# One-link SCARA arm module for wafer stockers

**Who needs it, and why**
- A builder of wafer stockers for chip factories needs a compact arm with a powered shoulder and wrist. It bolts to the stocker's lift carriage.
- The factories run day and night, so the shoulder motor must be replaceable with the unit on its carriage.

**Performance**
- 7 inches (177.8 mm) between two upright axes
- Payload 2 kg with tool, its centre of gravity up to 150 mm from the wrist axis
- Travel each way: shoulder 150 degrees, wrist 170. Where a flat wall stands behind, 75 at the shoulder is enough
- 180 degrees/s on both axes, reached within 0.3 s
- Repeats within 0.1 mm at the wrist axis
- One wafer transfer a minute
- Running into an end of travel at full speed must not damage the drives

**Limits**
- Mass 5.5 kg
- Height over all 280 mm
- Fixed part within 120 x 120 mm in plan
- Swept radius without tool 240 mm

**Must fit**
- Carriage: four M6 screws on 80 x 120 mm, two 5 mm dowels 80 mm apart. It ends above the arm and stays within 130 mm of the shoulder axis
- Host wiring: one 25-way D-sub with 48, 24 and 5 V. The amplifiers are in the host
- Host vacuum: M5 fitting
- Tool: ISO 9409-1-31.5-4-M5, and a four-pole M8 socket to IEC 61076-2-104

**Environment**
- Clean room, ISO 14644-1 class 5
- Arm and tool earthed through the host

**Volume, cost and maker**
- 200 a year on a call-off contract
- Factory cost under 3,500 euros, bought parts included
- Made by a small precision machining and sheet metal shop: no budget for moulds, dies or casting patterns, and one fitter with hand tools

**Design reasoning**

## What each axis has to do

Both axes are upright, so weight tilts the bearings but doesn't load the motors. The motors work against inertia. Full speed in 0.3 s is 10.5 rad/s².

The shoulder's worst case is the arm stretched, with the payload at 178 + 150 = 328 mm: 2 x 0.328² = 0.215 kg m². The arm, about 2.6 kg by estimate and taken wholly at the wrist, adds 0.08. The motor's rotor and wave generator, seen through 100 to 1, add about 0.26. That makes 0.56 kg m² and 5.9 N m. With the wrist speeding up at the same time, the worst arm angle asks about 7.5 N m.

The wrist needs 1.2 N m for itself. The shoulder's motion can add at most 1.6, so 2.8 N m in all.

Tilt at the shoulder is 6.4 N m from the payload and at most 4.5 from the arm, together 11 N m.

## Where the wrist motor goes

A wafer arm can keep both motors in the fixed column and drive the wrist by a belt. Stacked on the shoulder motor, which ends 184.5 mm above the link, a second motor and encoder 76 mm long would bring the height to 289 mm with the tool face, over the limit. Side by side they fit, but then a motor leaves the axis and needs another gear stage, and a belt runs close to the wafers.

I put the wrist motor on the wrist's own axis, in a can on the link. The motor and encoder weigh 0.28 kg and cost the shoulder only 0.28 x 0.178² = 0.009 kg m². Each joint is then one straight stack of bearing, reducer and motor.

## Gears for 0.1 mm

A planetary gearhead with 10 arc minutes of play moves the wrist by 0.5 mm. Strain wave cup sets have practically no backlash, so both joints use them, size 14 and size 11, at 100 to 1.

The shoulder's 60 W motor gives 0.13 x 100 x 0.7 = 9.1 N m. Of the 7.5 needed, the rotor's 2.7 never pass through the reducer, which bears 4.8 of its rated 7.8. The motor must give 0.027 + 4.8 / (100 x 0.7) = 0.096 N m of its 0.13, and the rest is there for friction in seals and bearings. The wrist's 25 W motor gives 3.8 N m against 2.8, and its reducer is rated 5. At 3,000 rpm both turn 180 degrees/s.

Brushed motors with 1,024-line incremental encoders serve the cost aim better than brushless ones with absolute encoders. The price is homing: a half-round flag in an optical switch tells the controller which side of home the axis is on.

Cup sets need good centring, so their pilots are h6 in H6, finished in one holding with the seats that they centre or in a collet on them. Three hardened pins carry each cup's torque. At the size 14 set's momentary 54 N m, each 3 mm pin at 8.5 mm radius takes 2.1 kN, or 300 MPa in shear.

## One ring at the shoulder, a pair at the wrist

Two ball bearings 20 mm apart would carry the shoulder's 11 N m at 550 N each, but they need two seats in line and a taller stack. One crossed roller ring, 40 x 65 x 10, does it in one seat. The tilt is worth about 2 x 11 / 0.052 = 420 N on a bearing rated 10.6 kN.

The wrist has a smaller shaft. A matched pair of 20 x 32 x 7 angular contact bearings, back to back on 4 mm spacers, fits one bore of a turned housing that passes through the 16 mm link. Their load lines are 23 mm apart, so 2 kg at 150 mm puts about 130 N on each. A 200 N preload keeps both seated.

## Twenty wires past a turning shoulder

The motor fills the axis, so no cable can go through the middle. A slip ring round the 36 mm hub would wear and shed dust for a joint that turns less than once. An outside loop would catch on shelves.

I wind a flat 20-way ribbon, on edge, as a five-turn spiral between an acetal spool on the link and a fixed acetal cover. By estimate it allows 475 degrees between tight and loose, where the stops with their pads pressed allow about 322. In the link its five strips lie two deep in two channels. The wrist needs no moving cable of ours.

## Link and housing

The link is milled from 6061-T6, 16 mm thick. Channels and spool pocket are 8.5 mm deep and leave a 7.5 mm floor. Taking 11 N m on the floor beside the hub alone, 67 mm wide, gives 11,000 / (67 x 7.5² / 6) = 18 MPa, where the alloy yields at about 240. Its round end has a radius of 50.8 mm. Four feet on the back plate, 3 mm high, let it pass a flat wall.

A housing milled from one block would start as about 6 kg of aluminium and leave most of it as chips. The cost aim decides for a bearing block, a 10 mm back plate, a rolled 1.2 mm cover and a flat end plate. Laser-cut sheet needs no tooling. The can is turned from bar, with a flat milled at its closed end.

## Stopping without breaking a gear

At the shoulder a 6 mm pin in the link runs in a groove of the bearing block and meets a polyurethane pad at 153 degrees. At full speed, with the motor still pushing, the reducer sees an estimated 45 N m with the payload and 50 without it, against its momentary 54. The six M5 hub screws hold 6 x 6.5 kN x 0.15 x 13.5 mm = 79 N m by friction.

The wrist has less room: 340 degrees of travel leave 20. A fixed nose with 6 mm of rubber on each side would stop the pin at 160 degrees. So the nose is part of a steel slider between two bumpers. The pin meets it at 171.7 degrees, and the reducer sees an estimated 23 N m against 25.

On a flat wall two more pins go into spare holes of the link. They meet the pads at 78 degrees.

## Dust and charge

Lip seals keep reducer grease in, and the bearings have their own seals. The spool cover's skirt dips 3.5 mm into the link as a labyrinth, and the host's vacuum draws on the 0.8 mm running gap through an M5 port.

Anodising insulates, so faces in the earth path are masked. Three ribbon ways earth the link, and a sprung brush earths the tool flange across the wrist bearings.

## Building and servicing it

Hub, bearing, reducer and motor go into the block in turn, then the back plate with its junction board. The board spreads the host's D-sub to keyed headers. The D-sub's jack posts screw it to the plate, so plugging doesn't load the board.

The link is built up separately with the wrist and the finished harness. The ribbon is wound in plain view and covered before the link is bolted to the hub.

To change the shoulder motor, the fitter takes off the wrap cover, the end plate and a bracket whose screws face inward, then draws the motor out along its axis.

## Check against the brief

Reach is met at 177.8 mm. Payload, speed and acceleration are met by calculation, with 4.8 N m on the shoulder's reducer against 7.8, 0.096 from its motor against 0.13, and 2.8 at the wrist against 3.8. Travel is met at 150 and 170 degrees on the carriage described, where the can passes 143.8 mm from the shoulder axis and the carriage ends at 130; with the extra pins, 75 degrees is met on a wall.

Height is met at 249 mm of 280, the fixed part at 105 x 105 mm of 120 x 120 and the swept radius at 214 mm of 240. Mass is estimated at 4.5 kg, within the limit of 5.5, and is to be weighed. The carriage, D-sub, vacuum and tool interfaces are met, but the D-sub's plug and the vacuum fitting enter from the carriage's side, so it must leave openings for them, which the stocker's builder has still to confirm. The motor change on the carriage is met.

Repeatability, clean-room class, earthing resistance and life at one transfer a minute are to be tested. So are the end stops, whose margins under the reducers' limits are only about 8 percent.

No piece needs a mould, a die or a casting pattern. Cost is not costed, so the 3,500 euros aren't shown to be kept: before release, quotes for 200 a year and the shop's hours must be added up. Stock-cut pieces, sheet covers, brushed motors and incremental encoders serve it.

There are no brakes, so an arm whose motor supply is cut can coast to its stops, with the payload at up to 1.5 m/s, and hit someone who reaches in. A safe stop at a power cut is therefore missed. Before release, both motors must be made to brake electrically as soon as the 48 V drops out, within the reducers' momentary limits, and the stopping angle tested. A relay that drops a resistor across each motor could do it, but at 3,000 rpm a coasting motor gives back about 27 V, which can pass through the host's amplifiers to their supply and hold the relay in. A coil feed that falls at once, its way in the D-sub and the resistors have to be worked out with the stocker's builder. The model doesn't have this electrical braking yet.

Two trade-offs remain. The wrist's wave generator is rigid and relies on close pilots, whose added run-out must yet be worked out against the reducer maker's limit. Changing the ribbon means taking the arm off the hub.

design.py (build123d, millimetres) builds the pieces and their assembly, and ends with product, the parts list, where each made piece names the folder of its shop programs. Its other words: bodies: what moves as one, the first standing still; joins: how the copies of a body hold; joints: a tree, each at 0 in the pose drawn; couples: gears, screws, belts and cables; cables: drawn only; order: each copy with the way it comes from, and how far; show: about six seconds of the product at work; stands: false if it is held, hung or bolted down; mounted: what a wall, door or bench holds; part_of: the larger machine; in_place: wound, tied or threaded where it sits; yearly: how many are made in a year; spec: the ratings, loads, sizes and flows of such a product; drives: what moves each axis; tools: tool points with their payload; unit: two parts of one bought reducer or screw; tolerances: datums, sizes and fits that matter, by piece. Part 1 of 3:

FILE: design.py
"""Modular 7-inch SCARA arm unit for wafer handling: shoulder housing, link, and wrist can.

Each joint is laid out along its own z, with z = 0 on the link's face and +z into the housing or the can.
"""

import math
from typing import NamedTuple

from build123d import *


HOUSING_TURN = 37
LINK_TURN = 186
SHOULDER_RANGE, WRIST_RANGE = 150, 170  # each way from the nose and from the link's centre line
RATIO = 100  # both reducers

PITCH = {2: 0.4, 2.5: 0.45, 3: 0.5, 4: 0.7, 5: 0.8, 6: 1}
CLEAR = {2: 2.4, 2.5: 2.9, 3: 3.4, 4: 4.5, 5: 5.5}
COARSE = {2.5: 3.1, 3: 3.6, 4: 4.8}  # clearance holes in the laser-cut covers
SINK = {2.5: (5, 3), 3: (6, 3.5), 4: (8, 4.5), 5: (9.5, 5.5)}  # counterbores: diameter, depth
FLUSH_HEAD = 6.72  # ISO 10642 M3
FIT = 0.01  # comes off each pilot that centres a reducer: h6 in H6, finished in one holding with the seat that it centres, or in a collet on it
SLIP = 0.04  # comes off the other pilots: IT8, as turned
PRESS = 0.02  # the reamer for a pressed pin is so much under size
NIP = 0.2  # stays open under a flange, so that its screws clamp the ring and not the housing
LEAD = 0.5  # lead-in chamfers
EDGE = 0.3  # broken edges


def polar(radius, angle):
    return radius * math.cos(math.radians(angle)), radius * math.sin(math.radians(angle))


def circle_of(diameter, count, first=0):
    return [polar(diameter / 2, first + 360 * k / count) for k in range(count)]


def both_sides(x, *others):
    return [(side * x, other) for other in others for side in (-1, 1)]


class Gear(NamedTuple):
    """Strain wave cup set; z = 0 is the seat of its circular spline."""

    od: float
    width: float
    pcd: float
    screw: float
    hole: float
    cup: float  # from the seat down to the output face
    pitch_d: float
    boss: float
    boss_t: float
    bore: float
    boss_pcd: float
    boss_screw: float
    boss_hole: float
    pin: float  # three dowels between the boss's screws
    pin_l: float
    hub: float
    hub_h: float
    shaft: float
    set_screw: float


class Motor(NamedTuple):
    """DC servo motor with a square flange; z = 0 is the flange's face."""

    d: float
    length: float
    square: float
    corner: float
    flange: float
    pilot: float
    pcd: float
    screw: float
    adapter: float  # height of the adapter under it
    sockets: tuple  # angles of the motor's and the encoder's socket


class Header(NamedTuple):
    """Upright JST header for a keyed plug."""

    use: str
    series: str
    ways: int
    width: float
    length: float


class Lug(NamedTuple):
    """Crimp eye; its barrel points along +x."""

    hole: float
    ring: float
    t: float
    barrel: float
    length: float  # from the screw to the barrel's mouth

    @property
    def mouth(self):
        return self.length, 0, self.barrel / 2 + 0.1


class Strip(NamedTuple):
    """Some ways of the ribbon that crosses the shoulder; outside the cassette they are slit from the rest, and stay flat."""

    ways: int
    lane: float  # from the link's centre line
    layer: int  # 0 lies on the channel's floor, 1 on top of that


# ---- Drives
GEAR_14 = Gear(od=50, width=6, pcd=44, screw=3, hole=3.5, cup=18.5, pitch_d=35.56, boss=23, boss_t=3, bore=11, boss_pcd=17, boss_screw=3, boss_hole=3.5, pin=3, pin_l=10, hub=14.6, hub_h=4, shaft=6, set_screw=3)
GEAR_11 = Gear(od=40, width=5, pcd=35, screw=2.5, hole=2.9, cup=17.2, pitch_d=27.94, boss=17.5, boss_t=2.4, bore=7, boss_pcd=12.5, boss_screw=2, boss_hole=2.4, pin=2, pin_l=8, hub=12.5, hub_h=3.6, shaft=5, set_screw=2)
MOTOR_48 = Motor(d=48, length=70, square=54, corner=70, flange=5, pilot=36, pcd=60, screw=4, adapter=12, sockets=(163, 197))
MOTOR_36 = Motor(d=36, length=58, square=38, corner=51, flange=4, pilot=28, pcd=44, screw=3, adapter=11, sockets=(90, 200))
ENCODER_H, MOTOR_JOURNAL, MOTOR_TAIL, SHAFT_FLAT = 18, 8, 4, 0.5
MOTOR_SOCKET, ENCODER_SOCKET, SOCKET_MOUTHS = 0, 1, (-12, 4)  # each mouth's distance from the motor's back
ADAPTER_SPIGOT, CUP_SPIGOT = 4, 2
ADAPTER_FLAT = 21.5  # lets the wrist's cables pass
CUP_ROOM = 1  # round the flexspline, and over its rim
PLATE_T = 1.5  # flags and flexspline washers
END_WASHER = (3.2, 9, 0.8)

# ---- Housing
HOUSING_L, HOUSING_R, FLAT = 216, 49.6, 50.8  # length from the link, radius inside the wrap cover, axis to flat side
WRAP_T, END_T, END_SEAM, END_CORNER = 1.2, 1.5, 0.3, 1
GAP = 0.8  # running gap between housing and link
END_Z = HOUSING_L - END_T
POSTS = both_sides(18.5, -3.5)
END_SCREWS = both_sides(37.5, -47.4)
WRAP_SCREWS = [28 + 60 * k for k in range(4)]

# ---- Back plate and what stands on it; places are (x, z)
BACK_T, BACK_Z = 10, 12.5
BACK_IN, BACK_MID = BACK_T - FLAT, BACK_T / 2 - FLAT
BLOCK_SCREWS = both_sides(36, 19, 30)
HOST_HOLES, HOST_DOWELS, HOST_DOWEL = both_sides(40, 44, 164), both_sides(40, 56), 5  # host face: M6 on 80 x 120
HOST_FEET, HOST_FOOT, HOST_FOOT_CORNER, HOST_RISE = both_sides(40, 50, 158), (12, 24), 3, 3  # four feet hold the turning link so far off the host
HOST_FACE = -FLAT - HOST_RISE
BACK_POCKET, BACK_POCKET_Z, BACK_POCKET_DEPTH, BACK_CORNER = (48, 110), 97, 6.5, 6
HOST_WINDOW, HOST_WINDOW_CORNER = (62, 20), 3.2  # takes the hood of a D-sub 25, IEC 60807-3, up to 58 x 18
HOST_WEB, HOST_CUTOUT, HOST_CUTOUT_CORNER, JACK_HOLE = 1.5, (42.9, 11.4), 3.35, 3.1  # the window's floor is the D-sub's panel: cut-out for shell B, mounted from the rear
BACK_CLAMPS = both_sides(37, 73)
EARTH_X = -42
EARTH_ON_PLATE, EARTH_ON_BLOCK, BOND_ON_PLATE = (EARTH_X, 95), (EARTH_X, -17), (45.5, 96)
BRACKET_Z, BRACKET_T, BRACKET_W, BRACKET_FOOT, BRACKET_EAR, BRACKET_RIM = 186, 8, 50, 82, 8, 6
BRACKET_SCREWS = both_sides(36, BRACKET_Z + BRACKET_T / 2)  # from the inside: the bracket comes off for a motor change with the unit on its host
POST_D, POST_L = 10, END_Z - BRACKET_Z - BRACKET_T

# ---- Junction board
BOARD, BOARD_T, BOARD_Z, BOARD_CORNER = (88, 78), 1.6, 139, 2
BOARD_HOLES, BOARD_HOLE = both_sides(39, 34, -34), 3.2
STANDOFFS = [(x, BOARD_Z - y) for x, y in BOARD_HOLES]
HOST_AT, HOST_LOCKS = (0, -29), 47.04  # D-sub 25 and its board locks
JACK_D, JACK_PITCH, JACK_FLATS, JACK_H, JACK_STUD, HOST_FLANGE = 2.84, 0.635, 4.75, 4.8, 5.5, 6  # 4-40 UNC posts: they screw the flange to the back plate, and take the hood's screws
JACK_THREAD, STANDOFF_H = 4.5, HOST_FLANGE  # flange and standoffs lie on one face of the back plate
MOTOR_HEADER, SENSOR_HEADER, ENCODER_HEADER = Header("Motor", "XH", 3, 5.8, 9.9), Header("Sensor", "XH", 4, 5.8, 12.4), Header("Encoder", "PHD", 10, 5, 11.9)
HEADER_KINDS, SOCKET_KINDS = (MOTOR_HEADER, SENSOR_HEADER, ENCODER_HEADER), (MOTOR_HEADER, ENCODER_HEADER)
HEADERS = {  # kind, and the place on the board
    "shoulder home": (SENSOR_HEADER, (-36, 21.5)), "shoulder motor": (MOTOR_HEADER, (-36, 8)), "shoulder encoder": (ENCODER_HEADER, (-36, -8)),
    "wrist motor": (MOTOR_HEADER, (36, 21.5)), "wrist home": (SENSOR_HEADER, (36, 8)), "wrist encoder": (ENCODER_HEADER, (36, -7)), "tool": (SENSOR_HEADER, (36, -22)),
}
HEADER_H, HEADER_WALL, HEADER_FLOOR, PLUG_H = 7, 0.8, 2, 7.8
SWITCH_PLUG, TOOL_PLUG, SMALL_PLUG_H, SMALL_PLUG_IN = (3.2, 5.5), (3.2, 6.75), 5, 3  # Molex PicoBlade, 3 and 4 ways

# ---- Shoulder
BLOCK_TOP, BLOCK_PLAY = 38, 0.2
ROLLER_D, ROLLER_OD, ROLLER_B, ROLLER_Z = 40, 65, 10, 25
INNER_SHOULDER, OUTER_SHOULDER, RELIEF = 47, 60, 1
COIL_R, COIL_TOP = 40, 20
COIL_SLOT, COIL_SLOT_R, COIL_SLOT_AT, COIL_SLOT_CORNER = (7, 29), 35, -30, 3.2  # passes the plugs, then takes a cable clamp
ANCHOR_Z, ANCHOR_FACE, ANCHOR_NOTCH, ANCHOR_NOTCH_Z, ANCHOR_SCREW_L = 31, 49, 12, 26, 10  # that clamp's set screw
RETAINER_D, RETAINER_BORE, RETAINER_PCD, RETAINER_SUNK = 2 * COIL_R - 0.2, 48.5, 72, 0.1
RETAINER_NIP = 0.15  # the bearing's outer ring stands so far out of its seat, and is still clamped at its least width
RETAINER_SCREWS = [polar(RETAINER_PCD / 2, angle) for angle in range(0, 360, 30) if angle != COIL_SLOT_AT % 360]
RETAINER_NOTCH_R, RETAINER_NOTCHES, RETAINER_CORNER = ROLLER_OD / 2, (25, 10), 2.1  # for the ribbon, and for the lugs of the cassette cover
EXHAUST, EXHAUST_L = (-30, 6.5), 16  # M5 port for the host's vacuum, which draws on the running gap through the stop groove
HUB_PILOT, HUB_PILOT_L, HUB_BORE, HUB_BORE_L, HUB_NECK, HUB_FLANGE, HUB_L = 14, 3, 10, 46, 25, 3.5, 60
HUB_DRUM, HUB_PCD, HUB_SCREW, HUB_PIN, HUB_PIN_L = 36, 27, 5, 4, 16
HUB_PIN_HOLE = 4.05  # in the link: the pilot centres it, and the pins only clock it
HUB_SCREWS, HUB_PINS = circle_of(HUB_PCD, 6), circle_of(HUB_PCD, 3, 90)[:2]  # the pins stand a third of a turn apart, so that the link fits one way only
HUB_STEP = ROLLER_Z + ROLLER_B - NIP
RING_H, RING_PCD = 9, 33
RING_SCREWS = [polar(RING_PCD / 2, angle) for angle in (10, *range(45, 360, 45))]  # one stands out of step, so that the flag fits one way only
SHOULDER_FLAG_R, SHOULDER_SWITCH_R, SHOULDER_SWITCH_AT = 27.8, 25.5, 210
SHOULDER_FLAG_TURN = SHOULDER_SWITCH_AT + 15  # against the link, so that the vane's edge meets the switch 15 degrees from the nose
BELL_FLANGE, BELL_FLANGE_T, BELL_PCD, BELL_SPIGOT, BELL_BORE = 80, 5, 73, 2.7, 57
BELL_SCREWS = [polar(BELL_PCD / 2, angle) for angle in range(15, 360, 30) if all(abs(angle - gap) > 15 for gap in (SHOULDER_SWITCH_AT, COIL_SLOT_AT % 360))]
BELL_ROOM, BELL_H, BELL_NECK, BELL_NOTCH, BELL_NOTCH_R = 12.5, 17, 56, 28, 33.5
SHOULDER_SEAL = (HUB_NECK, 40, 7)
SEAL_SUNK, SEAL_RAMP, HUB_NOSE, SHAFT_NOSE = 0.3, 2.7, 22.5, 16  # each seal's depth under its bore's mouth; the cone that opens its lip
SHOULDER_SEAT = HUB_L + GEAR_14.cup

# ---- Shoulder stop
# For the full range the host's carriage ends short of the link's level, and stays within 140 of the axis, inside the can's sweep.
# On a wall, or on a column that passes the link, two more pins go into the spare holes: the range is then 75 degrees each way, the pins meet the pads at 78,
# and with a pad pressed, at 85, the tool socket is still 8 from the wall.
STOP_R, STOP_AT, STOP_SPARE, STOP_PIN, STOP_PIN_L, STOP_PIN_IN = 44.5, 40, 75, 6, 24, 13.4
STOP_HOLES = [polar(STOP_R, STOP_AT + side * STOP_SPARE) for side in (0, -1, 1)]
STOP_ANGLE, GROOVE_W, GROOVE_DEPTH = 153, 7, 10.2  # the pin meets a pad so far from the nose
PAD_W, PAD_H, PAD_ARC, PAD_CORNER, PAD_PLAY = 8, 8, 20, 2.4, 0.25
PAD_R, PAD_AT = STOP_R - GROOVE_W / 2 + PAD_PLAY + PAD_W / 2, STOP_ANGLE + math.degrees(math.asin(STOP_PIN / 2 / STOP_R)) + PAD_ARC / 2

# ---- The arm's harness: one high-flex ribbon, 20 ways of 26 AWG (0.14 mm2, 19 strands) in FEP, each 1 across, as the XH, PHD and PicoBlade contacts take it
RIBBON_T = 1  # its thickness and its pitch
STRIPS = {"wrist home": Strip(3, -4.8, 1), "wrist encoder": Strip(8, -7.3, 0), "bond": Strip(3, -9.8, 1), "wrist motor": Strip(2, 5.3, 1), "tool": Strip(4, 5.3, 0)}  # from the spool's floor up
BAND_H = sum(strip.ways for strip in STRIPS.values()) * RIBBON_T
WRIST_STRIPS = ("wrist encoder", "wrist home", "wrist motor")  # they rise into the can side by side

# ---- Cable cassette: a spool that turns with the link, in a cover that stands still; angles of the spool are on the link
CASSETTE_WALL, CASSETTE_FLOOR, BAND_Z = 1.5, 2, -3
CASSETTE_D, SKIRT, SKIRT_PLAY, LID_Z = 2 * COIL_R - 0.1, 3.5, 0.5, COIL_TOP - CASSETTE_FLOOR  # the skirt dips into the link, as a labyrinth
CASSETTE_BORE, LID_BORE, LID_NOTCH_R, LID_NOTCH_Z = CASSETTE_D - 2 * CASSETTE_WALL, HUB_DRUM + 2, 31, LID_Z - 0.5
CASSETTE_SCREWS, CASSETTE_SCREW_Z, CASSETTE_SUNK = (45, 135), 21.5, 0.2
EAR_W, EAR_ARC, EAR_CORNER, EAR_TOP = 6.5, 13, 1, 24.8  # the lugs on the lid, which those screws go into
SPOOL_D, SPOOL_BORE, SPOOL_FOOT = 76.2, HUB_DRUM + 0.4, 61
SPOOL_SCREWS = [polar(34, angle) for angle in (-30, 30, 180)]
DRUM_R, FOLD_W, FOLD_FROM, FOLD_TO = SPOOL_BORE / 2 + CASSETTE_WALL, 4.2, -12, 7.5  # the strips come up through the floor, and are folded over in this slot
GUARD_R, GUARD_TIP = DRUM_R + FOLD_W + 3, 0.8
SNAIL_R, SNAIL_X = (GUARD_R + DRUM_R) / 2, (GUARD_R - DRUM_R) / 2
GATE_W, GATE_FROM, GATE_TO, GATE_CORNER = 7, -24, -74, 1.6  # the plugs pass the floor here

# ---- Home switch
SWITCH_DROP, SWITCH_JAW, SWITCH_SLOT, SWITCH_W = 2.5, 2.5, 3.5, 7
SWITCH_THROAT, SWITCH_L, SWITCH_FOOT, SWITCH_FOOT_T, SWITCH_LEAD = 4.3, 11.8, 16, 3, 9.8
SWITCH_H = SWITCH_DROP + 2 * SWITCH_JAW + SWITCH_SLOT
SWITCH_HOLES = [(8.8, -5.5), (8.8, 5.5)]
WINDOW_W, WINDOW_H = SWITCH_FOOT + 1, SWITCH_H + 0.5

# ---- Link; x runs from the shoulder to the wrist
SPAN, LINK_R1, LINK_R2, LINK_EDGE = 177.8, 50.8, 36, 0.8
LINK_T = 16
TAPER = math.degrees(math.asin((LINK_R1 - LINK_R2) / SPAN))
STRIP_W, STRIP_STEP, STRIP_WIDE, STRIP_CORNER, STRIP_SEAM = 25.4, 135, 22.2, 2.6, 0.3
STRIP_SCREWS = [(60 + 36 * k, 0) for k in range(3)]
STRIP_T, STRIP_FROM, STRIP_TO = 2.5, 38, 157
WELL, WELL_D = (141.5, 9.5), 10
CHANNEL_W, CHANNEL_DEPTH, CHANNEL_CORNER = 23.2, 8.5, 3.2
RIB_W, RIBS = 6, [(55, 108), (120, 137)]
COIL_POCKET, SKIRT_RECESS, HUB_SEAT = SPOOL_D + 0.4, CASSETTE_D + 2 * SKIRT_PLAY, HUB_DRUM + 0.2
BAY_FROM, BAY_WIDE, CHANNEL_TO = 137, 20.5, SPAN - 10
BOND_ON_LINK, BOND_TURN = (151, -16.5), 165  # the arm's earth lug lies in the bay
LINK_CLAMPS = [(49.5, 0), (114, 0)]
CLAMP, CLAMP_GRIP = (22.8, 8, 5.5), 0.2
CLAMP_GAP = 2 * RIBBON_T - CLAMP_GRIP  # two layers of strips are squeezed under each wing

# ---- Tool socket on the link's edge
SOCKET_AT, SOCKET_AXIS, SOCKET_D, SLEEVE_D, SOCKET_CORE = 141.5, 9.2, 15, 16, 11
SOCKET_L, SOCKET_EAR, SOCKET_FOOT, FOOT_CORNER = 37, 7, 3.5, 2.2
SLEEVE_FROM, SLEEVE_TO, SLEEVE_GROOVES, SOCKET_BODY_TO = -11.5, 3.5, (-4.3, -0.8, 1.6), 16
SOCKET_STEP, SOCKET_HOLES, SOCKET_HOLE = 6.2, [(11, 12.7), (4.6, 7.8)], 1.6
SOCKET_SCREWS, SOCKET_SEAT, SOCKET_SOLE, SOCKET_LEAD, SOCKET_LEAD_D = (-14.2, 12.5), 1.2, 1, 6.4, 7.6
MOUTH_D, MOUTH_PITCH, MOUTH_L, MOUTH_INSERT, MOUTH_CLEAR, MOUTH_EAR = 8, 1, 6, 5.2, 11.2, (2.6, 8)  # M8 x 1 to IEC 61076-2-104, and room for its plug's nut
MOUTH_CONTACTS = both_sides(1.7, -0.5) + both_sides(1.08, 1.45)
TIE_W, TIE_T, TIE_HEAD, TIE_HEAD_AT, TIE_TAIL, TIE_TAIL_TURN = 2.5, 1, (5, 3.6, 4.4), 8.5, 8.5, 35

# ---- Can
CAN_L, CAN_FOOT, CAN_END, CAN_EDGE, CAN_BAND = 158, 68, 61, 6, 12
CAN_FLAT, CAN_FLAT_TILT = 26, 15  # clearance flat at the closed end
CAN_BORE, CAN_RIM, CAN_ROOM, CAN_NARROW, CAN_FLOOR_D, CAN_FLOOR = 55, 14, 60, 128, 47, 4
CAN_SCREWS = [polar(30.5, angle) for angle in (15, 135, 265)]  # uneven, so that the flat always faces outward

# ---- Wrist
BALL_D, BALL_OD, BALL_B, BALL_INNER, BALL_OUTER = 20, 32, 7, 23.5, 29  # 71804 and its shoulders
WRIST_PILOT, WRIST_FLANGE_T, WRIST_SPIGOT, WRIST_TOP = 37, 7, 36, 9
# The matched pair stands back to back in one bore, on two spacers that are ground to one length. Both nuts are tightened to 15 N m, 3 kN,
# which closes the rings' ground offset to a preload of 200 N. The load lines spread 23, so 2 kg at 150 out put 130 N on each bearing, and neither lifts.
SPACER_L, SPACER_RIB, SPACER_RAMP, SPACER_EDGE = 4, 28.4, 1, 0.1  # the rib keeps the inner spacer near the axis until the shaft is in
BALL_TOP = WRIST_FLANGE_T
BALL_FOOT = BALL_TOP - 2 * BALL_B - SPACER_L
RING_NUT_D, RING_NUT_PITCH, RING_NUT_THREAD, RING_NUT_BORE, RING_NUT_RELIEF = 33, 0.75, 3.5, 24.5, 0.6
RING_NUT_L, RING_NUT_TO, RING_NUT_CORE = LINK_T + BALL_FOOT, RING_NUT_THREAD + 0.3 - LINK_T, 32.2  # where the housing's thread ends, and its core
RING_NUT_HOLES, RING_NUT_HOLE = circle_of(28.3, 4), (2, 2.5)  # for a pin spanner
WRIST_PCD = 46
WRIST_SCREWS, SPINDLE_SCREWS = circle_of(WRIST_PCD, 4, 45), circle_of(WRIST_PCD, 4)[:2]  # the latter hold the bearing housing while the shaft goes in
ORING_CORD, ORING_ROOT, ORING_GROOVE = 1, 53.4, 1.4
WRIST_SLOT_X, WRIST_SLOT_R, WRIST_SLOT_CORNER = 19.8, 25.7, 1.5  # passes the plugs; it lies wholly outside the flat of the reducer housing
GROMMET_T, GROMMET_GRIP = 3, 0.3
COLLAR_L, NUT_D, NUT_L, NUT_FLATS, NUT_FLATS_L, NUT_PITCH = 6, 26, 5.5, 24, 2.5, 1
BRUSH_AT, BRUSH_Z, BRUSH_SEAT = 90, 11, 25  # the earthing brush runs on the collar, shut in between the upper bearing and the seal
BRUSH_THREAD, BRUSH_THREAD_L, BRUSH_NOSE, BRUSH_L, BRUSH_HEAD, CARBON = 4, 7, 3, 12, (6, 1.5), (2, 8)
TOOL_D, TOOL_T, TOOL_PILOT, TOOL_PILOT_L, TOOL_PCD, TOOL_SCREW, TOOL_PIN, TOOL_PIN_L = 40, 12, 20, 4, 31.5, 5, 5, 6  # ISO 9409-1-31.5-4-M5
TOOL_HOLES, TOOL_DOWEL = circle_of(TOOL_PCD, 4, 45), polar(TOOL_PCD / 2, 90)
TOOL_Z = -LINK_T - GAP - TOOL_T
THREAD_FROM, THREAD_TO, SHAFT_KEY, SHAFT_NECK, SHAFT_L = 11.5, 20, 9.1, 18, 29
WRIST_FLAG_R, WRIST_SWITCH_R, WRIST_SWITCH_AT = 17, 14.2, 270
BARREL_FOOT, BARREL_FOOT_T, BARREL_D, BARREL_ROOM, BARREL_FLAT, BARREL_LIP = 52, 10, 44, 14, 19.5, 21
WRIST_SEAL = (SHAFT_NECK, 26, 4)
WRIST_SEAT = SHAFT_L + GEAR_11.cup

# ---- Wrist stop: the flange's pin meets a slider between two bumpers; x runs from the wrist's axis toward the shoulder, z away from the link's far face
WRIST_PIN, WRIST_PIN_L, WRIST_PIN_IN, WRIST_PIN_Z = 5, 30, 15.5, -21
STOP_BOX, STOP_FRONT, STOP_WALL, STOP_CORNER = (24, 65, 10.2), 35.5, 3, 3
STOP_POCKET, STOP_POCKET_CORNER, STOP_MOUTH = (12, 58, 8.2), 2.1, 18
STOP_MID, STOP_FIXING, DOWEL, DOWEL_L = STOP_FRONT + STOP_WALL + STOP_POCKET[0] / 2, 55, 4, 12
STOP_SCREWS, STOP_DOWELS = [[(STOP_FIXING, side * y) for side in (-1, 1)] for y in (26, 16)]
SLIDER, NOSE_TIP, NOSE_W, NOSE_ROOT, NOSE_FILLET = (11.8, 30, 8), 31, 4, 6, 2.1
BUMPER_GRIP, BUMPER_CORNER = 0.3, 1.5
BUMPER = (8, (STOP_POCKET[1] - SLIDER[1]) / 2 + BUMPER_GRIP, 8)

# ---- Depths of the blind threads
TAPPED = {"strip": 8.5, "link clamp": 5.3, "socket": 6, "hub": 10.5, "ring": 6.5, "cup 14": 8.5, "cup 11": 5,
          "bell": 8.2, "switch": 5.8, "block": 9, "earth": 7.5, "wrap": 5.8, "end": 7, "spline 14": 6.5, "spline 11": 8,
          "barrel": 6.5, "can": 8, "post": 9, "retainer": 5.8, "stop": 6.5, "tool": 7.5, "exhaust": 6}

UP, DOWN = (Align.CENTER, Align.CENTER, Align.MIN), (Align.CENTER, Align.CENTER, Align.MAX)
OUTWARD = (Align.MIN, Align.CENTER, Align.MIN)


# ---- Features that many pieces share
def above(z, points=((0, 0),)):
    """Places on a face that looks toward +z."""
    return [Pos(x, y, z) for x, y in points]


def below(z, points=((0, 0),)):
    return [Pos(x, y, z) * Rot(180, 0, 0) for x, y in points]


def inside(y, points):
    """Places (x, z) on a face that looks toward the housing's nose."""
    return [Pos(x, y, z) * Rot(-90, 0, 0) for x, z in points]


def behind(y, points):
    return [Pos(x, y, z) * Rot(90, 0, 0) for x, z in points]


def on_edges(x):
    """Places of the wrap cover's screws, on both sides."""
    return [Pos(side * x, BACK_MID, z) * Rot(0, side * 90, 0) for side in (-1, 1) for z in WRAP_SCREWS]


def shifted(points, x):
    return [(u + x, v) for u, v in points]


def radial(radius, z, *angles):
    """Places on a round face, looking outward."""
    return [Rot(0, 0, angle) * Pos(radius, 0, z) * Rot(0, 90, 0) for angle in angles]


def switch_holes(radius, angle):
    return [tuple(Vector(radius + x, y).rotate(Axis.Z, angle))[:2] for x, y in SWITCH_HOLES]


def drill_depth(d, depth):
    """The core hole under a blind thread."""
    return depth + 2 * PITCH[d]


def drilled(places, d, depth):
    with Locations(*places):
        Cylinder(d / 2, depth, align=DOWN, mode=Mode.SUBTRACT)


def tapped(places, d, depth):
    drilled(places, d, depth)
    drilled(places, d - PITCH[d], drill_depth(d, depth))


def counterbored(places, d, depth):
    drilled(places, CLEAR[d], depth)
    drilled(places, *SINK[d])


def countersunk(places, depth, sunk=0):
    drilled(places, CLEAR[3], depth)
    with Locations(*places):
        Cone(0, FLUSH_HEAD / 2 + sunk, FLUSH_HEAD / 2 + sunk, align=DOWN, mode=Mode.SUBTRACT)


def half_section(points):
    """A turned piece's section from (diameter, z) corners; a third number chamfers that corner."""
    with BuildSketch(Plane.XZ) as section:
        with BuildLine():
            Polyline(*[(d / 2, z) for d, z in chamfered(points)], close=True)
        make_face()
    return section.sketch


def chamfered(points):
    out = []
    for k, (d, z, *size) in enumerate(points):
        if not size:
            out.append((d, z))
            continue
        for other in (points[k - 1], points[(k + 1) % len(points)]):
            way = Vector((other[0] - d) / 2, other[1] - z).normalized() * size[0]
            out.append((d + 2 * way.X, z + way.Y))
    return out


def sector(radius, width, middle, arc, corner=0):
    """A piece of a ring with radial ends."""
    with BuildSketch() as piece:
        with BuildLine():
            inner, outer = [CenterArc((0, 0), radius + side * width / 2, middle - arc / 2, arc) for side in (-1, 1)]
            Line(inner @ 0, outer @ 0)
            Line(inner @ 1, outer @ 1)
        make_face()
        if corner:
            fillet(piece.vertices(), corner)
    return piece.sketch


def notch(radius, width, angle, corner=0):
    """Open to the outside from that radius on."""
    with BuildSketch() as cut:
        with PolarLocations(radius + 15, 1, angle):
            RectangleRounded(30, width, corner) if corner else Rectangle(30, width)
    return cut.sketch


def d_outline(radius, corner):
    with BuildSketch() as outline:
        with BuildLine():
            Polyline((-radius, 0), (-radius, -FLAT), (radius, -FLAT), (radius, 0))
            CenterArc((0, 0), radius, 0, 180)
        make_face()
        fillet(outline.vertices().group_by(Axis.Y)[0], corner)
    return outline.sketch


# ---- Housing
def make_wrap_cover():
    outer = HOUSING_R + WRAP_T
    with BuildPart() as cover:
        with BuildSketch(Plane.XY.offset(GAP)):
            with BuildLine():
                CenterArc((0, 0), outer, 0, 180)
                Polyline((-outer, 0), (-outer, -FLAT), (-HOUSING_R, -FLAT), (-HOUSING_R, 0))
                CenterArc((0, 0), HOUSING_R, 0, 180)
                Polyline((HOUSING_R, 0), (HOUSING_R, -FLAT), (outer, -FLAT), (outer, 0))
            make_face()
        extrude(amount=HOUSING_L - GAP)
        drilled(on_edges(outer), COARSE[3], WRAP_T)
    return cover.part


def make_end_plate():
    with BuildPart() as plate:
        extrude(d_outline(HOUSING_R - END_SEAM, END_CORNER), END_T)
        drilled(above(END_T, POSTS), COARSE[4], END_T)
        drilled(above(END_T, END_SCREWS), COARSE[2.5], END_T)
    return plate.part


HOST_ON_PLATE = (HOST_AT[0], BOARD_Z - HOST_AT[1])
JACK_HOLES = shifted(both_sides(HOST_LOCKS / 2, HOST_ON_PLATE[1]), HOST_ON_PLATE[0])


def host_feet():
    with BuildSketch(Plane.XZ.offset(FLAT)) as feet:
        with Locations(*HOST_FEET):
            RectangleRounded(*HOST_FOOT, HOST_FOOT_CORNER)
    return feet.sketch


def host_window():
    with BuildSketch(Plane.XZ.offset(FLAT)) as window:
        with Locations(HOST_ON_PLATE):
            RectangleRounded(*HOST_WINDOW, HOST_WINDOW_CORNER)
    return window.sketch


def host_cutout():
    with BuildSketch(Plane.XZ.offset(FLAT)) as cutout:
        with Locations(HOST_ON_PLATE):
            Trapezoid(*HOST_CUTOUT, 80)
        fillet(cutout.vertices(), HOST_CUTOUT_CORNER)
    return cutout.sketch


def make_back_plate():
    with BuildPart() as plate:
        with Locations((0, BACK_MID, BACK_Z)):
            Box(2 * HOUSING_R, BACK_T, END_Z - BACK_Z, align=UP)
        extrude(host_feet(), HOST_RISE, dir=(0, -1, 0))
        with BuildSketch(Plane.XZ.offset(-BACK_IN)):  # lightening pocket
            with Locations((0, BACK_POCKET_Z)):
                RectangleRounded(*BACK_POCKET, BACK_CORNER)
        extrude(amount=BACK_POCKET_DEPTH, mode=Mode.SUBTRACT)
        extrude(host_window(), BACK_T - HOST_WEB, dir=(0, 1, 0), mode=Mode.SUBTRACT)  # the host's plug enters here
        extrude(host_cutout(), BACK_T, dir=(0, 1, 0), mode=Mode.SUBTRACT)
        drilled(inside(BACK_IN, JACK_HOLES), JACK_HOLE, HOST_WEB)
        counterbored(behind(-FLAT, BLOCK_SCREWS), 5, BACK_T)
        drilled(behind(HOST_FACE, HOST_HOLES), 6, BACK_T + HOST_RISE)  # M6
        drilled(behind(HOST_FACE, HOST_DOWELS), HOST_DOWEL, BACK_T + HOST_RISE)
        drilled(inside(BACK_IN, [*STANDOFFS, *BACK_CLAMPS, BOND_ON_PLATE]), 3, BACK_T)  # M3
        drilled(inside(BACK_IN, [EARTH_ON_PLATE, *BRACKET_SCREWS]), 4, BACK_T)  # M4
        tapped(on_edges(HOUSING_R), 3, TAPPED["wrap"])
        tapped(above(END_Z, END_SCREWS), 2.5, TAPPED["end"])
    return plate.part


def stop_groove():
    """The pin's track, with a wider pocket at each end that keeps a pad in its place."""
    with BuildSketch() as groove:
        add(sector(STOP_R, GROOVE_W, 90 + STOP_AT, 2 * PAD_AT))
        for side in (-1, 1):
            add(sector(PAD_R, PAD_W + 2 * PAD_PLAY, 90 + STOP_AT + side * PAD_AT, PAD_ARC + 0.2, PAD_CORNER + 0.2))
    return groove.sketch


def coil_slot():
    with BuildSketch() as slot:
        with PolarLocations(COIL_SLOT_R + COIL_SLOT[0] / 2, 1, COIL_SLOT_AT):
            RectangleRounded(*COIL_SLOT, COIL_SLOT_CORNER)
    return slot.sketch


def anchor_notch():
    return notch(ANCHOR_FACE, ANCHOR_NOTCH, COIL_SLOT_AT, COIL_SLOT_CORNER)


ANCHOR_HOLE, ANCHOR_WALL = radial(ANCHOR_FACE, ANCHOR_Z, COIL_SLOT_AT), ANCHOR_FACE - COIL_SLOT_R - COIL_SLOT[0]
CASSETTE_HOLES, BLOCK_WALL = radial(HOUSING_R - BLOCK_PLAY, CASSETTE_SCREW_Z, *CASSETTE_SCREWS), HOUSING_R - BLOCK_PLAY - COIL_R


def make_bearing_block():
    """The bearing goes in from the link's side, against a shoulder whose bore centres the reducer housing."""
    with BuildPart() as block:
        extrude(Plane.XY.offset(GAP) * d_outline(HOUSING_R - BLOCK_PLAY, END_CORNER), BLOCK_TOP - GAP)
        with Locations((0, BACK_MID, BACK_Z)):  # rebate for the back plate
            Box(2 * HOUSING_R, BACK_T, BLOCK_TOP, align=UP, mode=Mode.SUBTRACT)
        revolve(half_section(BLOCK_BORE), Axis.Z, mode=Mode.SUBTRACT)
        extrude(Plane.XY.offset(GAP) * stop_groove(), GROOVE_DEPTH, dir=(0, 0, 1), mode=Mode.SUBTRACT)
        extrude(Plane.XY.offset(COIL_TOP) * coil_slot(), BLOCK_TOP, mode=Mode.SUBTRACT)
        extrude(Plane.XY.offset(ANCHOR_NOTCH_Z) * anchor_notch(), BLOCK_TOP, mode=Mode.SUBTRACT)
        drilled(ANCHOR_HOLE, 5, ANCHOR_WALL)  # M5
        countersunk(CASSETTE_HOLES, BLOCK_WALL + 1, CASSETTE_SUNK)
        tapped(behind(-FLAT, [EXHAUST]), 5, TAPPED["exhaust"])
        drilled(behind(-FLAT, [EXHAUST]), 5 - PITCH[5], EXHAUST_L)
        tapped(below(SEAT_MOUTH, RETAINER_SCREWS), 3, TAPPED["retainer"])
        tapped(above(BLOCK_TOP, BELL_SCREWS), 4, TAPPED["bell"])
        tapped(above(BLOCK_TOP, [EARTH_ON_BLOCK]), 4, TAPPED["earth"])
        tapped(above(BLOCK_TOP, switch_holes(SHOULDER_SWITCH_R, SHOULDER_SWITCH_AT)), 2, TAPPED["switch"])
        tapped(behind(BACK_IN, BLOCK_SCREWS), 5, TAPPED["block"])
    return block.part


SEAT_MOUTH, SEAT_END = ROLLER_Z + RETAINER_NIP, ROLLER_Z + ROLLER_B
BLOCK_BORE = [(0, GAP), (2 * COIL_R, GAP), (2 * COIL_R, SEAT_MOUTH), (ROLLER_OD, SEAT_MOUTH, LEAD), (ROLLER_OD, SEAT_END), (OUTER_SHOULDER, SEAT_END),
              (OUTER_SHOULDER, BLOCK_TOP - EDGE), (OUTER_SHOULDER + 2 * EDGE, BLOCK_TOP), (0, BLOCK_TOP)]
RETAINER_T = ROLLER_Z - COIL_TOP


def retainer_notches():
    ribbon, ear = RETAINER_NOTCHES
    return [notch(RETAINER_NOTCH_R, width, angle, RETAINER_CORNER) for width, angle in ((ribbon, COIL_SLOT_AT), *((ear, at) for at in CASSETTE_SCREWS))]


def retainer_outline():
    with BuildSketch() as outline:
        Circle(RETAINER_D / 2)
        add(retainer_notches(), mode=Mode.SUBTRACT)
    return outline.sketch


def make_bearing_retainer():
    """Clamps the crossed roller bearing's outer ring in the block; its screws take 0.6 N m."""
    with BuildPart() as retainer:
        extrude(retainer_outline(), RETAINER_T)
        drilled(above(RETAINER_T), RETAINER_BORE, RETAINER_T)
        drilled(above(RETAINER_T), OUTER_SHOULDER, RELIEF)  # clears the inner ring and the seal
        countersunk(below(0, RETAINER_SCREWS), RETAINER_T, RETAINER_SUNK)
    return retainer.part


def make_stop_pad():
    with BuildPart() as pad:
        extrude(sector(PAD_R, PAD_W, 0, PAD_ARC, PAD_CORNER), PAD_H, dir=(0, 0, 1))
    return pad.part


def bracket_outline():
    top, ear = POSTS[0][1] + BRACKET_RIM, BACK_IN + BRACKET_EAR
    half = [(BRACKET_FOOT / 2, BACK_IN), (BRACKET_FOOT / 2, ear), (BRACKET_W / 2, ear), (BRACKET_W / 2, top)]
    with BuildSketch() as outline:
        Polygon(*half, *[(-x, y) for x, y in reversed(half)], align=None)
        fillet(outline.vertices().filter_by_position(Axis.X, -BRACKET_W / 2 - 1, BRACKET_W / 2 + 1), BRACKET_RIM)
    return outline.sketch


def bracket_ears():
    return inside(BACK_IN + BRACKET_EAR, [(x, z - BRACKET_Z) for x, z in BRACKET_SCREWS])


def make_post_bracket():
    with BuildPart() as bracket:
        extrude(bracket_outline(), BRACKET_T)
        counterbored(below(0, POSTS), 4, BRACKET_T)
        drilled(bracket_ears(), CLEAR[4], BRACKET_EAR)
    return bracket.part


POST = [(0, 0), (POST_D, 0, EDGE), (POST_D, POST_L, EDGE), (0, POST_L)]


def make_post():
    with BuildPart() as post:
        revolve(half_section(POST), Axis.Z)
        drilled(above(POST_L), 4 - PITCH[4], POST_L)
        drilled(above(POST_L) + below(0), 4, TAPPED["post"])  # M4
    return post.part


def make_cable_clamp():
    with BuildPart() as clamp:
        Box(*CLAMP, align=UP)
        with GridLocations(RIB_W + CLAMP[0], 0, 2, 1):  # it stands on its middle, and the strips lie under its wings
            Box(CLAMP[0], CLAMP[1], CLAMP_GAP, align=UP, mode=Mode.SUBTRACT)
        countersunk(above(CLAMP[2]), CLAMP[2])
    return clamp.part


def make_junction_board():
    with BuildPart() as board:
        with BuildSketch():
            RectangleRounded(*BOARD, BOARD_CORNER)
        extrude(amount=BOARD_T)
        drilled(above(BOARD_T, BOARD_HOLES + both_sides(HOST_LOCKS / 2, HOST_AT[1])), BOARD_HOLE, BOARD_T)
    return board.part


# ---- Shoulder
OUTPUT_HUB = [(HUB_BORE, -HUB_PILOT_L, EDGE), (HUB_PILOT - SLIP, -HUB_PILOT_L, LEAD), (HUB_PILOT - SLIP, 0), (HUB_DRUM, 0, EDGE), (HUB_DRUM, ROLLER_Z - HUB_FLANGE),
              (INNER_SHOULDER, ROLLER_Z - HUB_FLANGE, LEAD), (INNER_SHOULDER, ROLLER_Z, EDGE), (ROLLER_D, ROLLER_Z), (ROLLER_D, HUB_STEP, LEAD), (HUB_NECK, HUB_STEP),
              (HUB_NECK, HUB_L - SEAL_RAMP), (HUB_NOSE, HUB_L), (GEAR_14.bore - FIT, HUB_L), (GEAR_14.bore - FIT, HUB_L + CUP_SPIGOT, LEAD), (0, HUB_L + CUP_SPIGOT), (0, HUB_BORE_L - HUB_PILOT_L), (HUB_BORE, HUB_BORE_L - HUB_PILOT_L)]


def cup_pins(gear):
    return circle_of(gear.boss_pcd, 3, 30)


def pin_depth(gear):
    """Each pin is a transition fit, m6 in H7, and ends just under the washer that shuts it in."""
    return gear.pin_l - gear.boss_t + NIP


def make_output_hub():
    with BuildPart() as hub:
        revolve(half_section(OUTPUT_HUB), Axis.Z)
        tapped(below(0, HUB_SCREWS), HUB_SCREW, TAPPED["hub"])
        drilled(below(0, HUB_PINS), HUB_PIN - PRESS, HUB_PIN_L / 2)
        tapped(above(HUB_STEP, RING_SCREWS), 3, TAPPED["ring"])
        tapped(above(HUB_L, circle_of(GEAR_14.boss_pcd, 6)), GEAR_14.boss_screw, TAPPED["cup 14"])
        drilled(above(HUB_L, cup_pins(GEAR_14)), GEAR_14.pin, pin_depth(GEAR_14))
    return hub.part


def plain_ring(bore, outside, length, edge=EDGE):
    return [(bore, 0, edge), (outside, 0, edge), (outside, length, edge), (bore, length, edge)]


CLAMP_RING = plain_ring(HUB_NECK + 0.2, INNER_SHOULDER, RING_H)


def make_clamp_ring():
    with BuildPart() as ring:
        revolve(half_section(CLAMP_RING), Axis.Z)
        drilled(above(RING_H, RING_SCREWS), CLEAR[3], RING_H)
    return ring.part


def flag_outline(ring, vane):
    """A ring with a vane over half a turn, which tells the controller on which side of home the axis stands."""
    with BuildSketch() as flag:
        Circle(vane)
        Rectangle(vane, 2 * vane, align=(Align.MAX, Align.CENTER), mode=Mode.SUBTRACT)
        Circle(ring / 2)
    return flag.sketch


def make_shoulder_flag():
    with BuildPart() as flag:
        extrude(Rot(0, 0, SHOULDER_FLAG_TURN) * flag_outline(INNER_SHOULDER, SHOULDER_FLAG_R), PLATE_T)
        drilled(above(PLATE_T), HUB_NECK + 0.5, PLATE_T)
        drilled(above(PLATE_T, RING_SCREWS), CLEAR[3], PLATE_T)
    return flag.part


def cup_bore(gear):
    return round(gear.pitch_d + 2 * CUP_ROOM)


BELL_WEB, BELL_SEAT = BELL_ROOM + SEAL_SUNK + SHOULDER_SEAL[2], SHOULDER_SEAT - BLOCK_TOP
BELL_TOP = BELL_SEAT + GEAR_14.width + ADAPTER_SPIGOT - NIP
SHOULDER_BELL = [(BELL_BORE, -BELL_SPIGOT, EDGE), (OUTER_SHOULDER - FIT, -BELL_SPIGOT, EDGE), (OUTER_SHOULDER - FIT, 0), (BELL_FLANGE, 0, EDGE), (BELL_FLANGE, BELL_FLANGE_T, EDGE),
                 (ROLLER_OD, BELL_FLANGE_T), (ROLLER_OD, BELL_H), (BELL_NECK, BELL_H + (ROLLER_OD - BELL_NECK) / 2), (BELL_NECK, BELL_TOP, EDGE),
                 (GEAR_14.od, BELL_TOP, LEAD), (GEAR_14.od, BELL_SEAT), (cup_bore(GEAR_14), BELL_SEAT, EDGE), (cup_bore(GEAR_14), BELL_WEB),
                 (SHOULDER_SEAL[1], BELL_WEB), (SHOULDER_SEAL[1], BELL_ROOM, LEAD), (BELL_BORE, BELL_ROOM)]


def make_shoulder_reducer_housing():
    """Its flange lies hard on the bearing block, under screws at 2 N m; its spigot only centres it, and ends short of the bearing."""
    with BuildPart() as bell:
        revolve(half_section(SHOULDER_BELL), Axis.Z)
        extrude(Plane.XY.offset(WINDOW_H) * notch(SHOULDER_SEAL[1] / 2 + 4, WINDOW_W, SHOULDER_SWITCH_AT), -WINDOW_H - BELL_SPIGOT, mode=Mode.SUBTRACT)
        extrude(notch(BELL_NOTCH_R, BELL_NOTCH, COIL_SLOT_AT, 4.5), BELL_FLANGE_T, mode=Mode.SUBTRACT)
        drilled(above(BELL_FLANGE_T, BELL_SCREWS), CLEAR[4], BELL_FLANGE_T)
        tapped(above(BELL_SEAT, spline_screws(GEAR_14)), GEAR_14.screw, TAPPED["spline 14"])
    return bell.part


# ---- Cable cassette
CASSETTE_COVER = [(CASSETTE_BORE, -SKIRT, EDGE), (CASSETTE_D, -SKIRT, EDGE), (CASSETTE_D, COIL_TOP), (LID_BORE, COIL_TOP, LEAD), (LID_BORE, LID_Z, EDGE), (CASSETTE_BORE, LID_Z)]
COVER_THREADS = radial(CASSETTE_D / 2, CASSETTE_SCREW_Z, *CASSETTE_SCREWS)
FLOOR_Z = BAND_Z - CASSETTE_FLOOR
SPOOL_FLOOR = [(SPOOL_BORE, FLOOR_Z, EDGE), (SPOOL_FOOT, FLOOR_Z), (SPOOL_FOOT, -CHANNEL_DEPTH, EDGE), (SPOOL_D, -CHANNEL_DEPTH, LEAD), (SPOOL_D, BAND_Z), (SPOOL_BORE, BAND_Z)]


def lid_notch():
    return notch(LID_NOTCH_R, BELL_NOTCH, COIL_SLOT_AT, COIL_SLOT_CORNER)


def cover_ears():
    with BuildSketch() as ears:
        for angle in CASSETTE_SCREWS:
            add(sector((CASSETTE_D - EAR_W) / 2, EAR_W, angle, EAR_ARC, EAR_CORNER))
    return ears.sketch


def make_cassette_cover():
    """Goes over the wound ribbon before the link meets the housing; the strips leave by its notch."""
    with BuildPart() as cover:
        revolve(half_section(CASSETTE_COVER), Axis.Z)
        extrude(Plane.XY.offset(COIL_TOP) * cover_ears(), EAR_TOP - COIL_TOP, dir=(0, 0, 1))
        extrude(Plane.XY.offset(LID_NOTCH_Z) * lid_notch(), COIL_TOP, mode=Mode.SUBTRACT)
        drilled(COVER_THREADS, 3, EAR_W + 1)  # M3
    return cover.part

def drum_outline():
    """Round where the ribbon leaves its folds; from there a snail lifts it over the guard, which keeps the next turn off them."""
    guard = DRUM_R + FOLD_W
    tip = math.acos((guard + GUARD_TIP - SNAIL_X) / (SNAIL_R - GUARD_TIP))
    with BuildSketch() as drum:
        with BuildLine():
            snail = CenterArc((SNAIL_X, 0), SNAIL_R, -math.degrees(tip), 180 + math.degrees(tip))
            CenterArc((0, 0), DRUM_R, 180, 180)
            Line((DRUM_R, 0), (DRUM_R, FOLD_TO))
            CenterArc((DRUM_R + FOLD_W / 2, FOLD_TO), FOLD_W / 2, 0, 180)
            flank = Line((guard, FOLD_TO), (guard, (GUARD_TIP - SNAIL_R) * math.sin(tip)))
            TangentArc(flank @ 1, snail @ 0, tangent=flank % 1)
        make_face()
    return drum.sketch


def floor_opening():
    with BuildSketch() as way:
        add(sector(DRUM_R + GATE_W / 2, GATE_W, (GATE_FROM + GATE_TO) / 2, GATE_FROM - GATE_TO, GATE_CORNER))
        with Locations((DRUM_R + FOLD_W / 2, (FOLD_FROM + FOLD_TO) / 2)):
            SlotCenterToCenter(FOLD_TO - FOLD_FROM, FOLD_W, rotation=90)
    return way.sketch


def foot_grooves():
    with BuildSketch() as grooves:
        with Locations(((SPOOL_D + SPOOL_FOOT) / 4, 0)), GridLocations(0, (CHANNEL_W + RIB_W) / 2, 1, 2):
            Rectangle(SPOOL_D - SPOOL_FOOT + 1, (CHANNEL_W - RIB_W) / 2)
    return grooves.sketch


def make_cable_spool():
    """The ribbon stands on edge on its floor; its foot clamps the strips in the link, and shuts the room under the floor."""
    with BuildPart() as spool:
        revolve(half_section(SPOOL_FLOOR), Axis.Z)
        extrude(Plane.XY.offset(FLOOR_Z) * floor_opening(), CASSETTE_FLOOR, dir=(0, 0, 1), mode=Mode.SUBTRACT)
        extrude(Plane.XY.offset(BAND_Z) * drum_outline(), BAND_H, dir=(0, 0, 1))
        drilled(above(BAND_Z + BAND_H), SPOOL_BORE, BAND_H)
        extrude(Plane.XY.offset(-CHANNEL_DEPTH) * foot_grooves(), CLAMP_GAP, mode=Mode.SUBTRACT)
        countersunk(above(BAND_Z, SPOOL_SCREWS), CHANNEL_DEPTH + BAND_Z, CASSETTE_SUNK)
    return spool.part


# ---- Pieces that both drives have, in two sizes
def spline_screws(gear):
    return circle_of(gear.pcd, 6, 30)


def motor_screws(motor):
    return circle_of(motor.pcd, 4, 45)


def adapter_section(gear, motor):
    """The spigot clamps the circular spline outside its teeth, and is relieved over the flexspline's rim."""
    return [(motor.pilot, CUP_ROOM, EDGE), (cup_bore(gear), CUP_ROOM), (cup_bore(gear), 0, EDGE), (gear.od - FIT, 0, EDGE), (gear.od - FIT, ADAPTER_SPIGOT),
            (motor.corner, ADAPTER_SPIGOT, EDGE), (motor.corner, motor.adapter, EDGE), (motor.pilot, motor.adapter, EDGE)]


def motor_adapter(gear, motor, flat=None):
    with BuildPart() as adapter:
        revolve(half_section(adapter_section(gear, motor)), Axis.Z)
        counterbored(above(motor.adapter, spline_screws(gear)), gear.screw, motor.adapter)
        drilled(above(motor.adapter, motor_screws(motor)), motor.screw, motor.adapter)  # tapped through
        if flat:
            extrude(notch(flat, motor.corner, 180), motor.adapter, mode=Mode.SUBTRACT)
    return adapter.part


def make_shoulder_motor_adapter():
    return motor_adapter(GEAR_14, MOTOR_48)


def make_wrist_motor_adapter():
    return motor_adapter(GEAR_11, MOTOR_36, ADAPTER_FLAT)


def cup_washer(gear):
    with BuildPart() as washer:
        Cylinder(gear.boss / 2, PLATE_T, align=UP)
        drilled(above(PLATE_T), gear.bore - 1, PLATE_T)
        drilled(above(PLATE_T, circle_of(gear.boss_pcd, 6)), gear.boss_hole, PLATE_T)
    return washer.part


def make_shoulder_cup_washer():
    return cup_washer(GEAR_14)


def make_wrist_cup_washer():
    return cup_washer(GEAR_11)


# ---- Link
EDGE_AT = Pos(SOCKET_AT, (LINK_R1 - SOCKET_AT * math.sin(math.radians(TAPER))) / math.cos(math.radians(TAPER)), -LINK_T / 2) * Rot(0, 0, -TAPER) * Rot(-90, 0, 0)


def on_link_edge(xs, height=0):
    return [EDGE_AT * Pos(x, 0, height) for x in xs]


def link_outline():
    flank = 90 - TAPER
    with BuildSketch() as outline:
        with BuildLine():
            shoulder = CenterArc((0, 0), LINK_R1, flank, 360 - 2 * flank)
            wrist = CenterArc((SPAN, 0), LINK_R2, -flank, 2 * flank)
            Line(shoulder @ 1, wrist @ 0)
            Line(wrist @ 1, shoulder @ 0)
        make_face()
    return outline.sketch


def strip_outline(seam=0):
    half, wide, step = STRIP_W / 2 + seam, STRIP_WIDE + seam, STRIP_STEP - seam
    start, end = STRIP_FROM - seam, STRIP_TO + seam
    with BuildSketch() as outline:
        Polygon((start, -half), (step, -half), (step, -wide), (end, -wide), (end, half), (start, half), align=None)
        fillet(outline.vertices(), STRIP_CORNER)
    return outline.sketch


def channel_outline():
    """The spool's pocket round the hub, two cable channels, and the bay under the can."""
    with BuildSketch() as outline:
        Circle(COIL_POCKET / 2)
        Rectangle(CHANNEL_TO, CHANNEL_W, align=(Align.MIN, Align.CENTER))
        with Locations((BAY_FROM, 0)):
            Rectangle(STRIP_TO + STRIP_SEAM - BAY_FROM, BAY_WIDE, align=(Align.MIN, Align.MAX))
        fillet(outline.vertices().filter_by_position(Axis.X, 0, SPAN), CHANNEL_CORNER)
        with Locations(WELL):
            Circle(WELL_D / 2)
        Circle(HUB_SEAT / 2, mode=Mode.SUBTRACT)
        for start, end in RIBS:
            with Locations(((start + end) / 2, 0)):
                SlotOverall(end - start, RIB_W, mode=Mode.SUBTRACT)
    return outline.sketch


def skirt_recess():
    with BuildSketch() as recess:
        Circle(SKIRT_RECESS / 2)
        Circle(HUB_SEAT / 2, mode=Mode.SUBTRACT)
    return recess.sketch


def under_stop(points):
    return below(-LINK_T, [(SPAN - x, y) for x, y in points])


LEAD_HOLE_L = 29


def make_link():
    with BuildPart() as link:
        extrude(link_outline(), LINK_T, dir=(0, 0, -1))
        chamfer(link.edges().filter_by(Axis.Z, reverse=True), LINK_EDGE)
        extrude(strip_outline(STRIP_SEAM), -STRIP_T, mode=Mode.SUBTRACT)
        extrude(channel_outline(), -CHANNEL_DEPTH, mode=Mode.SUBTRACT)
        extrude(skirt_recess(), -SKIRT - SKIRT_PLAY, mode=Mode.SUBTRACT)
        drilled(above(0), HUB_PILOT, HUB_PILOT_L + 0.5)
        drilled(above(0, [(SPAN, 0)]), WRIST_PILOT, LINK_T)
        drilled(above(0, HUB_PINS), HUB_PIN_HOLE, HUB_PIN_L / 2 + LEAD)
        drilled(above(0, STOP_HOLES), STOP_PIN - PRESS, STOP_PIN_IN)
        tapped(above(-STRIP_T, STRIP_SCREWS), 3, TAPPED["strip"])
        tapped(above(-CHANNEL_DEPTH, [*LINK_CLAMPS, *SPOOL_SCREWS, BOND_ON_LINK]), 3, TAPPED["link clamp"])
        counterbored(below(-LINK_T, HUB_SCREWS), HUB_SCREW, LINK_T)
        counterbored(below(-LINK_T, shifted(WRIST_SCREWS + SPINDLE_SCREWS, SPAN)), 3, LINK_T)
        counterbored(below(-LINK_T, shifted(CAN_SCREWS, SPAN)), 2.5, LINK_T)
        drilled(under_stop(STOP_DOWELS), DOWEL - PRESS, DOWEL_L / 2)
        tapped(under_stop(STOP_SCREWS), 3, TAPPED["stop"])
        tapped(on_link_edge(SOCKET_SCREWS), 2.5, TAPPED["socket"])
        drilled(on_link_edge([SOCKET_LEAD]), SOCKET_LEAD_D, LEAD_HOLE_L)
        with Locations(*on_link_edge([SOCKET_LEAD], -LEAD_HOLE_L)):  # the drill's point grazes the channel's floor
            Cone(0, SOCKET_LEAD_D / 2, 0.3 * SOCKET_LEAD_D, align=DOWN, mode=Mode.SUBTRACT)
    return link.part


def make_cover_strip():
    with BuildPart() as strip:
        extrude(strip_outline(), STRIP_T)
        drilled(above(STRIP_T, [(SPAN, 0)]), CAN_BORE, STRIP_T)  # the cables rise here, inside the can's rim
        drilled(above(STRIP_T), 2 * (HOUSING_R + WRAP_T + STRIP_SEAM), STRIP_T)  # it ends at the housing, and lifts out with the link in place
        countersunk(above(STRIP_T, STRIP_SCREWS), STRIP_T)
    return strip.part


# ---- Wrist
CAN_INSIDE = [(0, 0), (CAN_BORE + 2 * LEAD, 0), (CAN_BORE, 2 * LEAD), (CAN_BORE, CAN_RIM), (CAN_ROOM, CAN_RIM + 8), (CAN_BORE, CAN_NARROW), (CAN_FLOOR_D, CAN_L - CAN_FLOOR), (0, CAN_L - CAN_FLOOR)]
CAN_OUTSIDE = [(0, 0), (CAN_FOOT, 0, EDGE), (CAN_FOOT, CAN_BAND), (CAN_END, CAN_L), (0, CAN_L)]


def make_can():
    with BuildPart() as can:
        revolve(half_section(CAN_OUTSIDE), Axis.Z)
        fillet(can.edges().filter_by(GeomType.CIRCLE).sort_by(Axis.Z)[-1], CAN_EDGE)
        revolve(half_section(CAN_INSIDE), Axis.Z, mode=Mode.SUBTRACT)
        with Locations(Pos(CAN_FLAT, 0, CAN_L) * Rot(0, -CAN_FLAT_TILT, 0)):
            Box(CAN_END, CAN_END, CAN_END, align=(Align.MIN, Align.CENTER, Align.CENTER), mode=Mode.SUBTRACT)
        tapped(below(0, CAN_SCREWS), 2.5, TAPPED["can"])
    return can.part


WRIST_FLANGE = CAN_BORE - 0.1
BEARING_HOUSING = [(RING_NUT_D, -LINK_T), (WRIST_PILOT - SLIP, -LINK_T, LEAD), (WRIST_PILOT - SLIP, 0), (WRIST_FLANGE, 0, EDGE), (WRIST_FLANGE, WRIST_FLANGE_T, LEAD),
                   (WRIST_SPIGOT - FIT, WRIST_FLANGE_T), (WRIST_SPIGOT - FIT, WRIST_TOP, LEAD), (BALL_OUTER, WRIST_TOP, EDGE), (BALL_OUTER, BALL_TOP), (BALL_OD, BALL_TOP),
                   (BALL_OD, BALL_FOOT - LEAD), (RING_NUT_CORE, RING_NUT_TO), (RING_NUT_D, RING_NUT_TO)]


def wrist_slot(grip=0):
    with BuildSketch() as slot:
        Circle(WRIST_SLOT_R + grip)
        add(notch(WRIST_SLOT_X - grip, CAN_BORE, 180), mode=Mode.INTERSECT)
        fillet(slot.vertices(), WRIST_SLOT_CORNER + grip)
    return slot.sketch


def make_wrist_bearing_housing():
    with BuildPart() as housing:
        revolve(half_section(BEARING_HOUSING), Axis.Z)
        with BuildSketch(Plane.XY.offset(WRIST_FLANGE_T / 2)):  # groove for the can's O-ring
            Circle(CAN_BORE / 2)
            Circle(ORING_ROOT / 2, mode=Mode.SUBTRACT)
        extrude(amount=ORING_GROOVE / 2, both=True, mode=Mode.SUBTRACT)
        extrude(wrist_slot(), WRIST_FLANGE_T, dir=(0, 0, 1), mode=Mode.SUBTRACT)
        drilled(above(WRIST_FLANGE_T, WRIST_SCREWS), CLEAR[3], WRIST_FLANGE_T)
        drilled(above(WRIST_FLANGE_T, SPINDLE_SCREWS), 3, WRIST_FLANGE_T)  # M3
        drilled(above(WRIST_FLANGE_T, switch_holes(WRIST_SWITCH_R, WRIST_SWITCH_AT)), 2, WRIST_FLANGE_T)  # M2
    return housing.part


OUTER_SPACER = plain_ring(BALL_OUTER, BALL_OD - 0.1, SPACER_L, SPACER_EDGE)
INNER_SPACER = [(BALL_D + 0.1, 0, EDGE), (BALL_INNER, 0), (SPACER_RIB, SPACER_RAMP), (SPACER_RIB, SPACER_L - SPACER_RAMP), (BALL_INNER, SPACER_L), (BALL_D + 0.1, SPACER_L, EDGE)]
RING_NUT = [(RING_NUT_BORE, 0, EDGE), (RING_NUT_D, 0, LEAD), (RING_NUT_D, RING_NUT_THREAD - LEAD), (BALL_OD - 0.2, RING_NUT_THREAD), (BALL_OD - 0.2, RING_NUT_L),
            (BALL_OUTER, RING_NUT_L), (BALL_OUTER, RING_NUT_L - RING_NUT_RELIEF), (RING_NUT_BORE, RING_NUT_L - RING_NUT_RELIEF)]


def make_outer_spacer():
    with BuildPart() as spacer:
        revolve(half_section(OUTER_SPACER), Axis.Z)
    return spacer.part


def make_inner_spacer():
    with BuildPart() as spacer:
        revolve(half_section(INNER_SPACER), Axis.Z)
    return spacer.part


def make_ring_nut():
    """M33 x 0.75; it clamps the outer rings against the housing's shoulder."""
    with BuildPart() as nut:
        revolve(half_section(RING_NUT), Axis.Z)
        drilled(below(0, RING_NUT_HOLES), *RING_NUT_HOLE)
    return nut.part
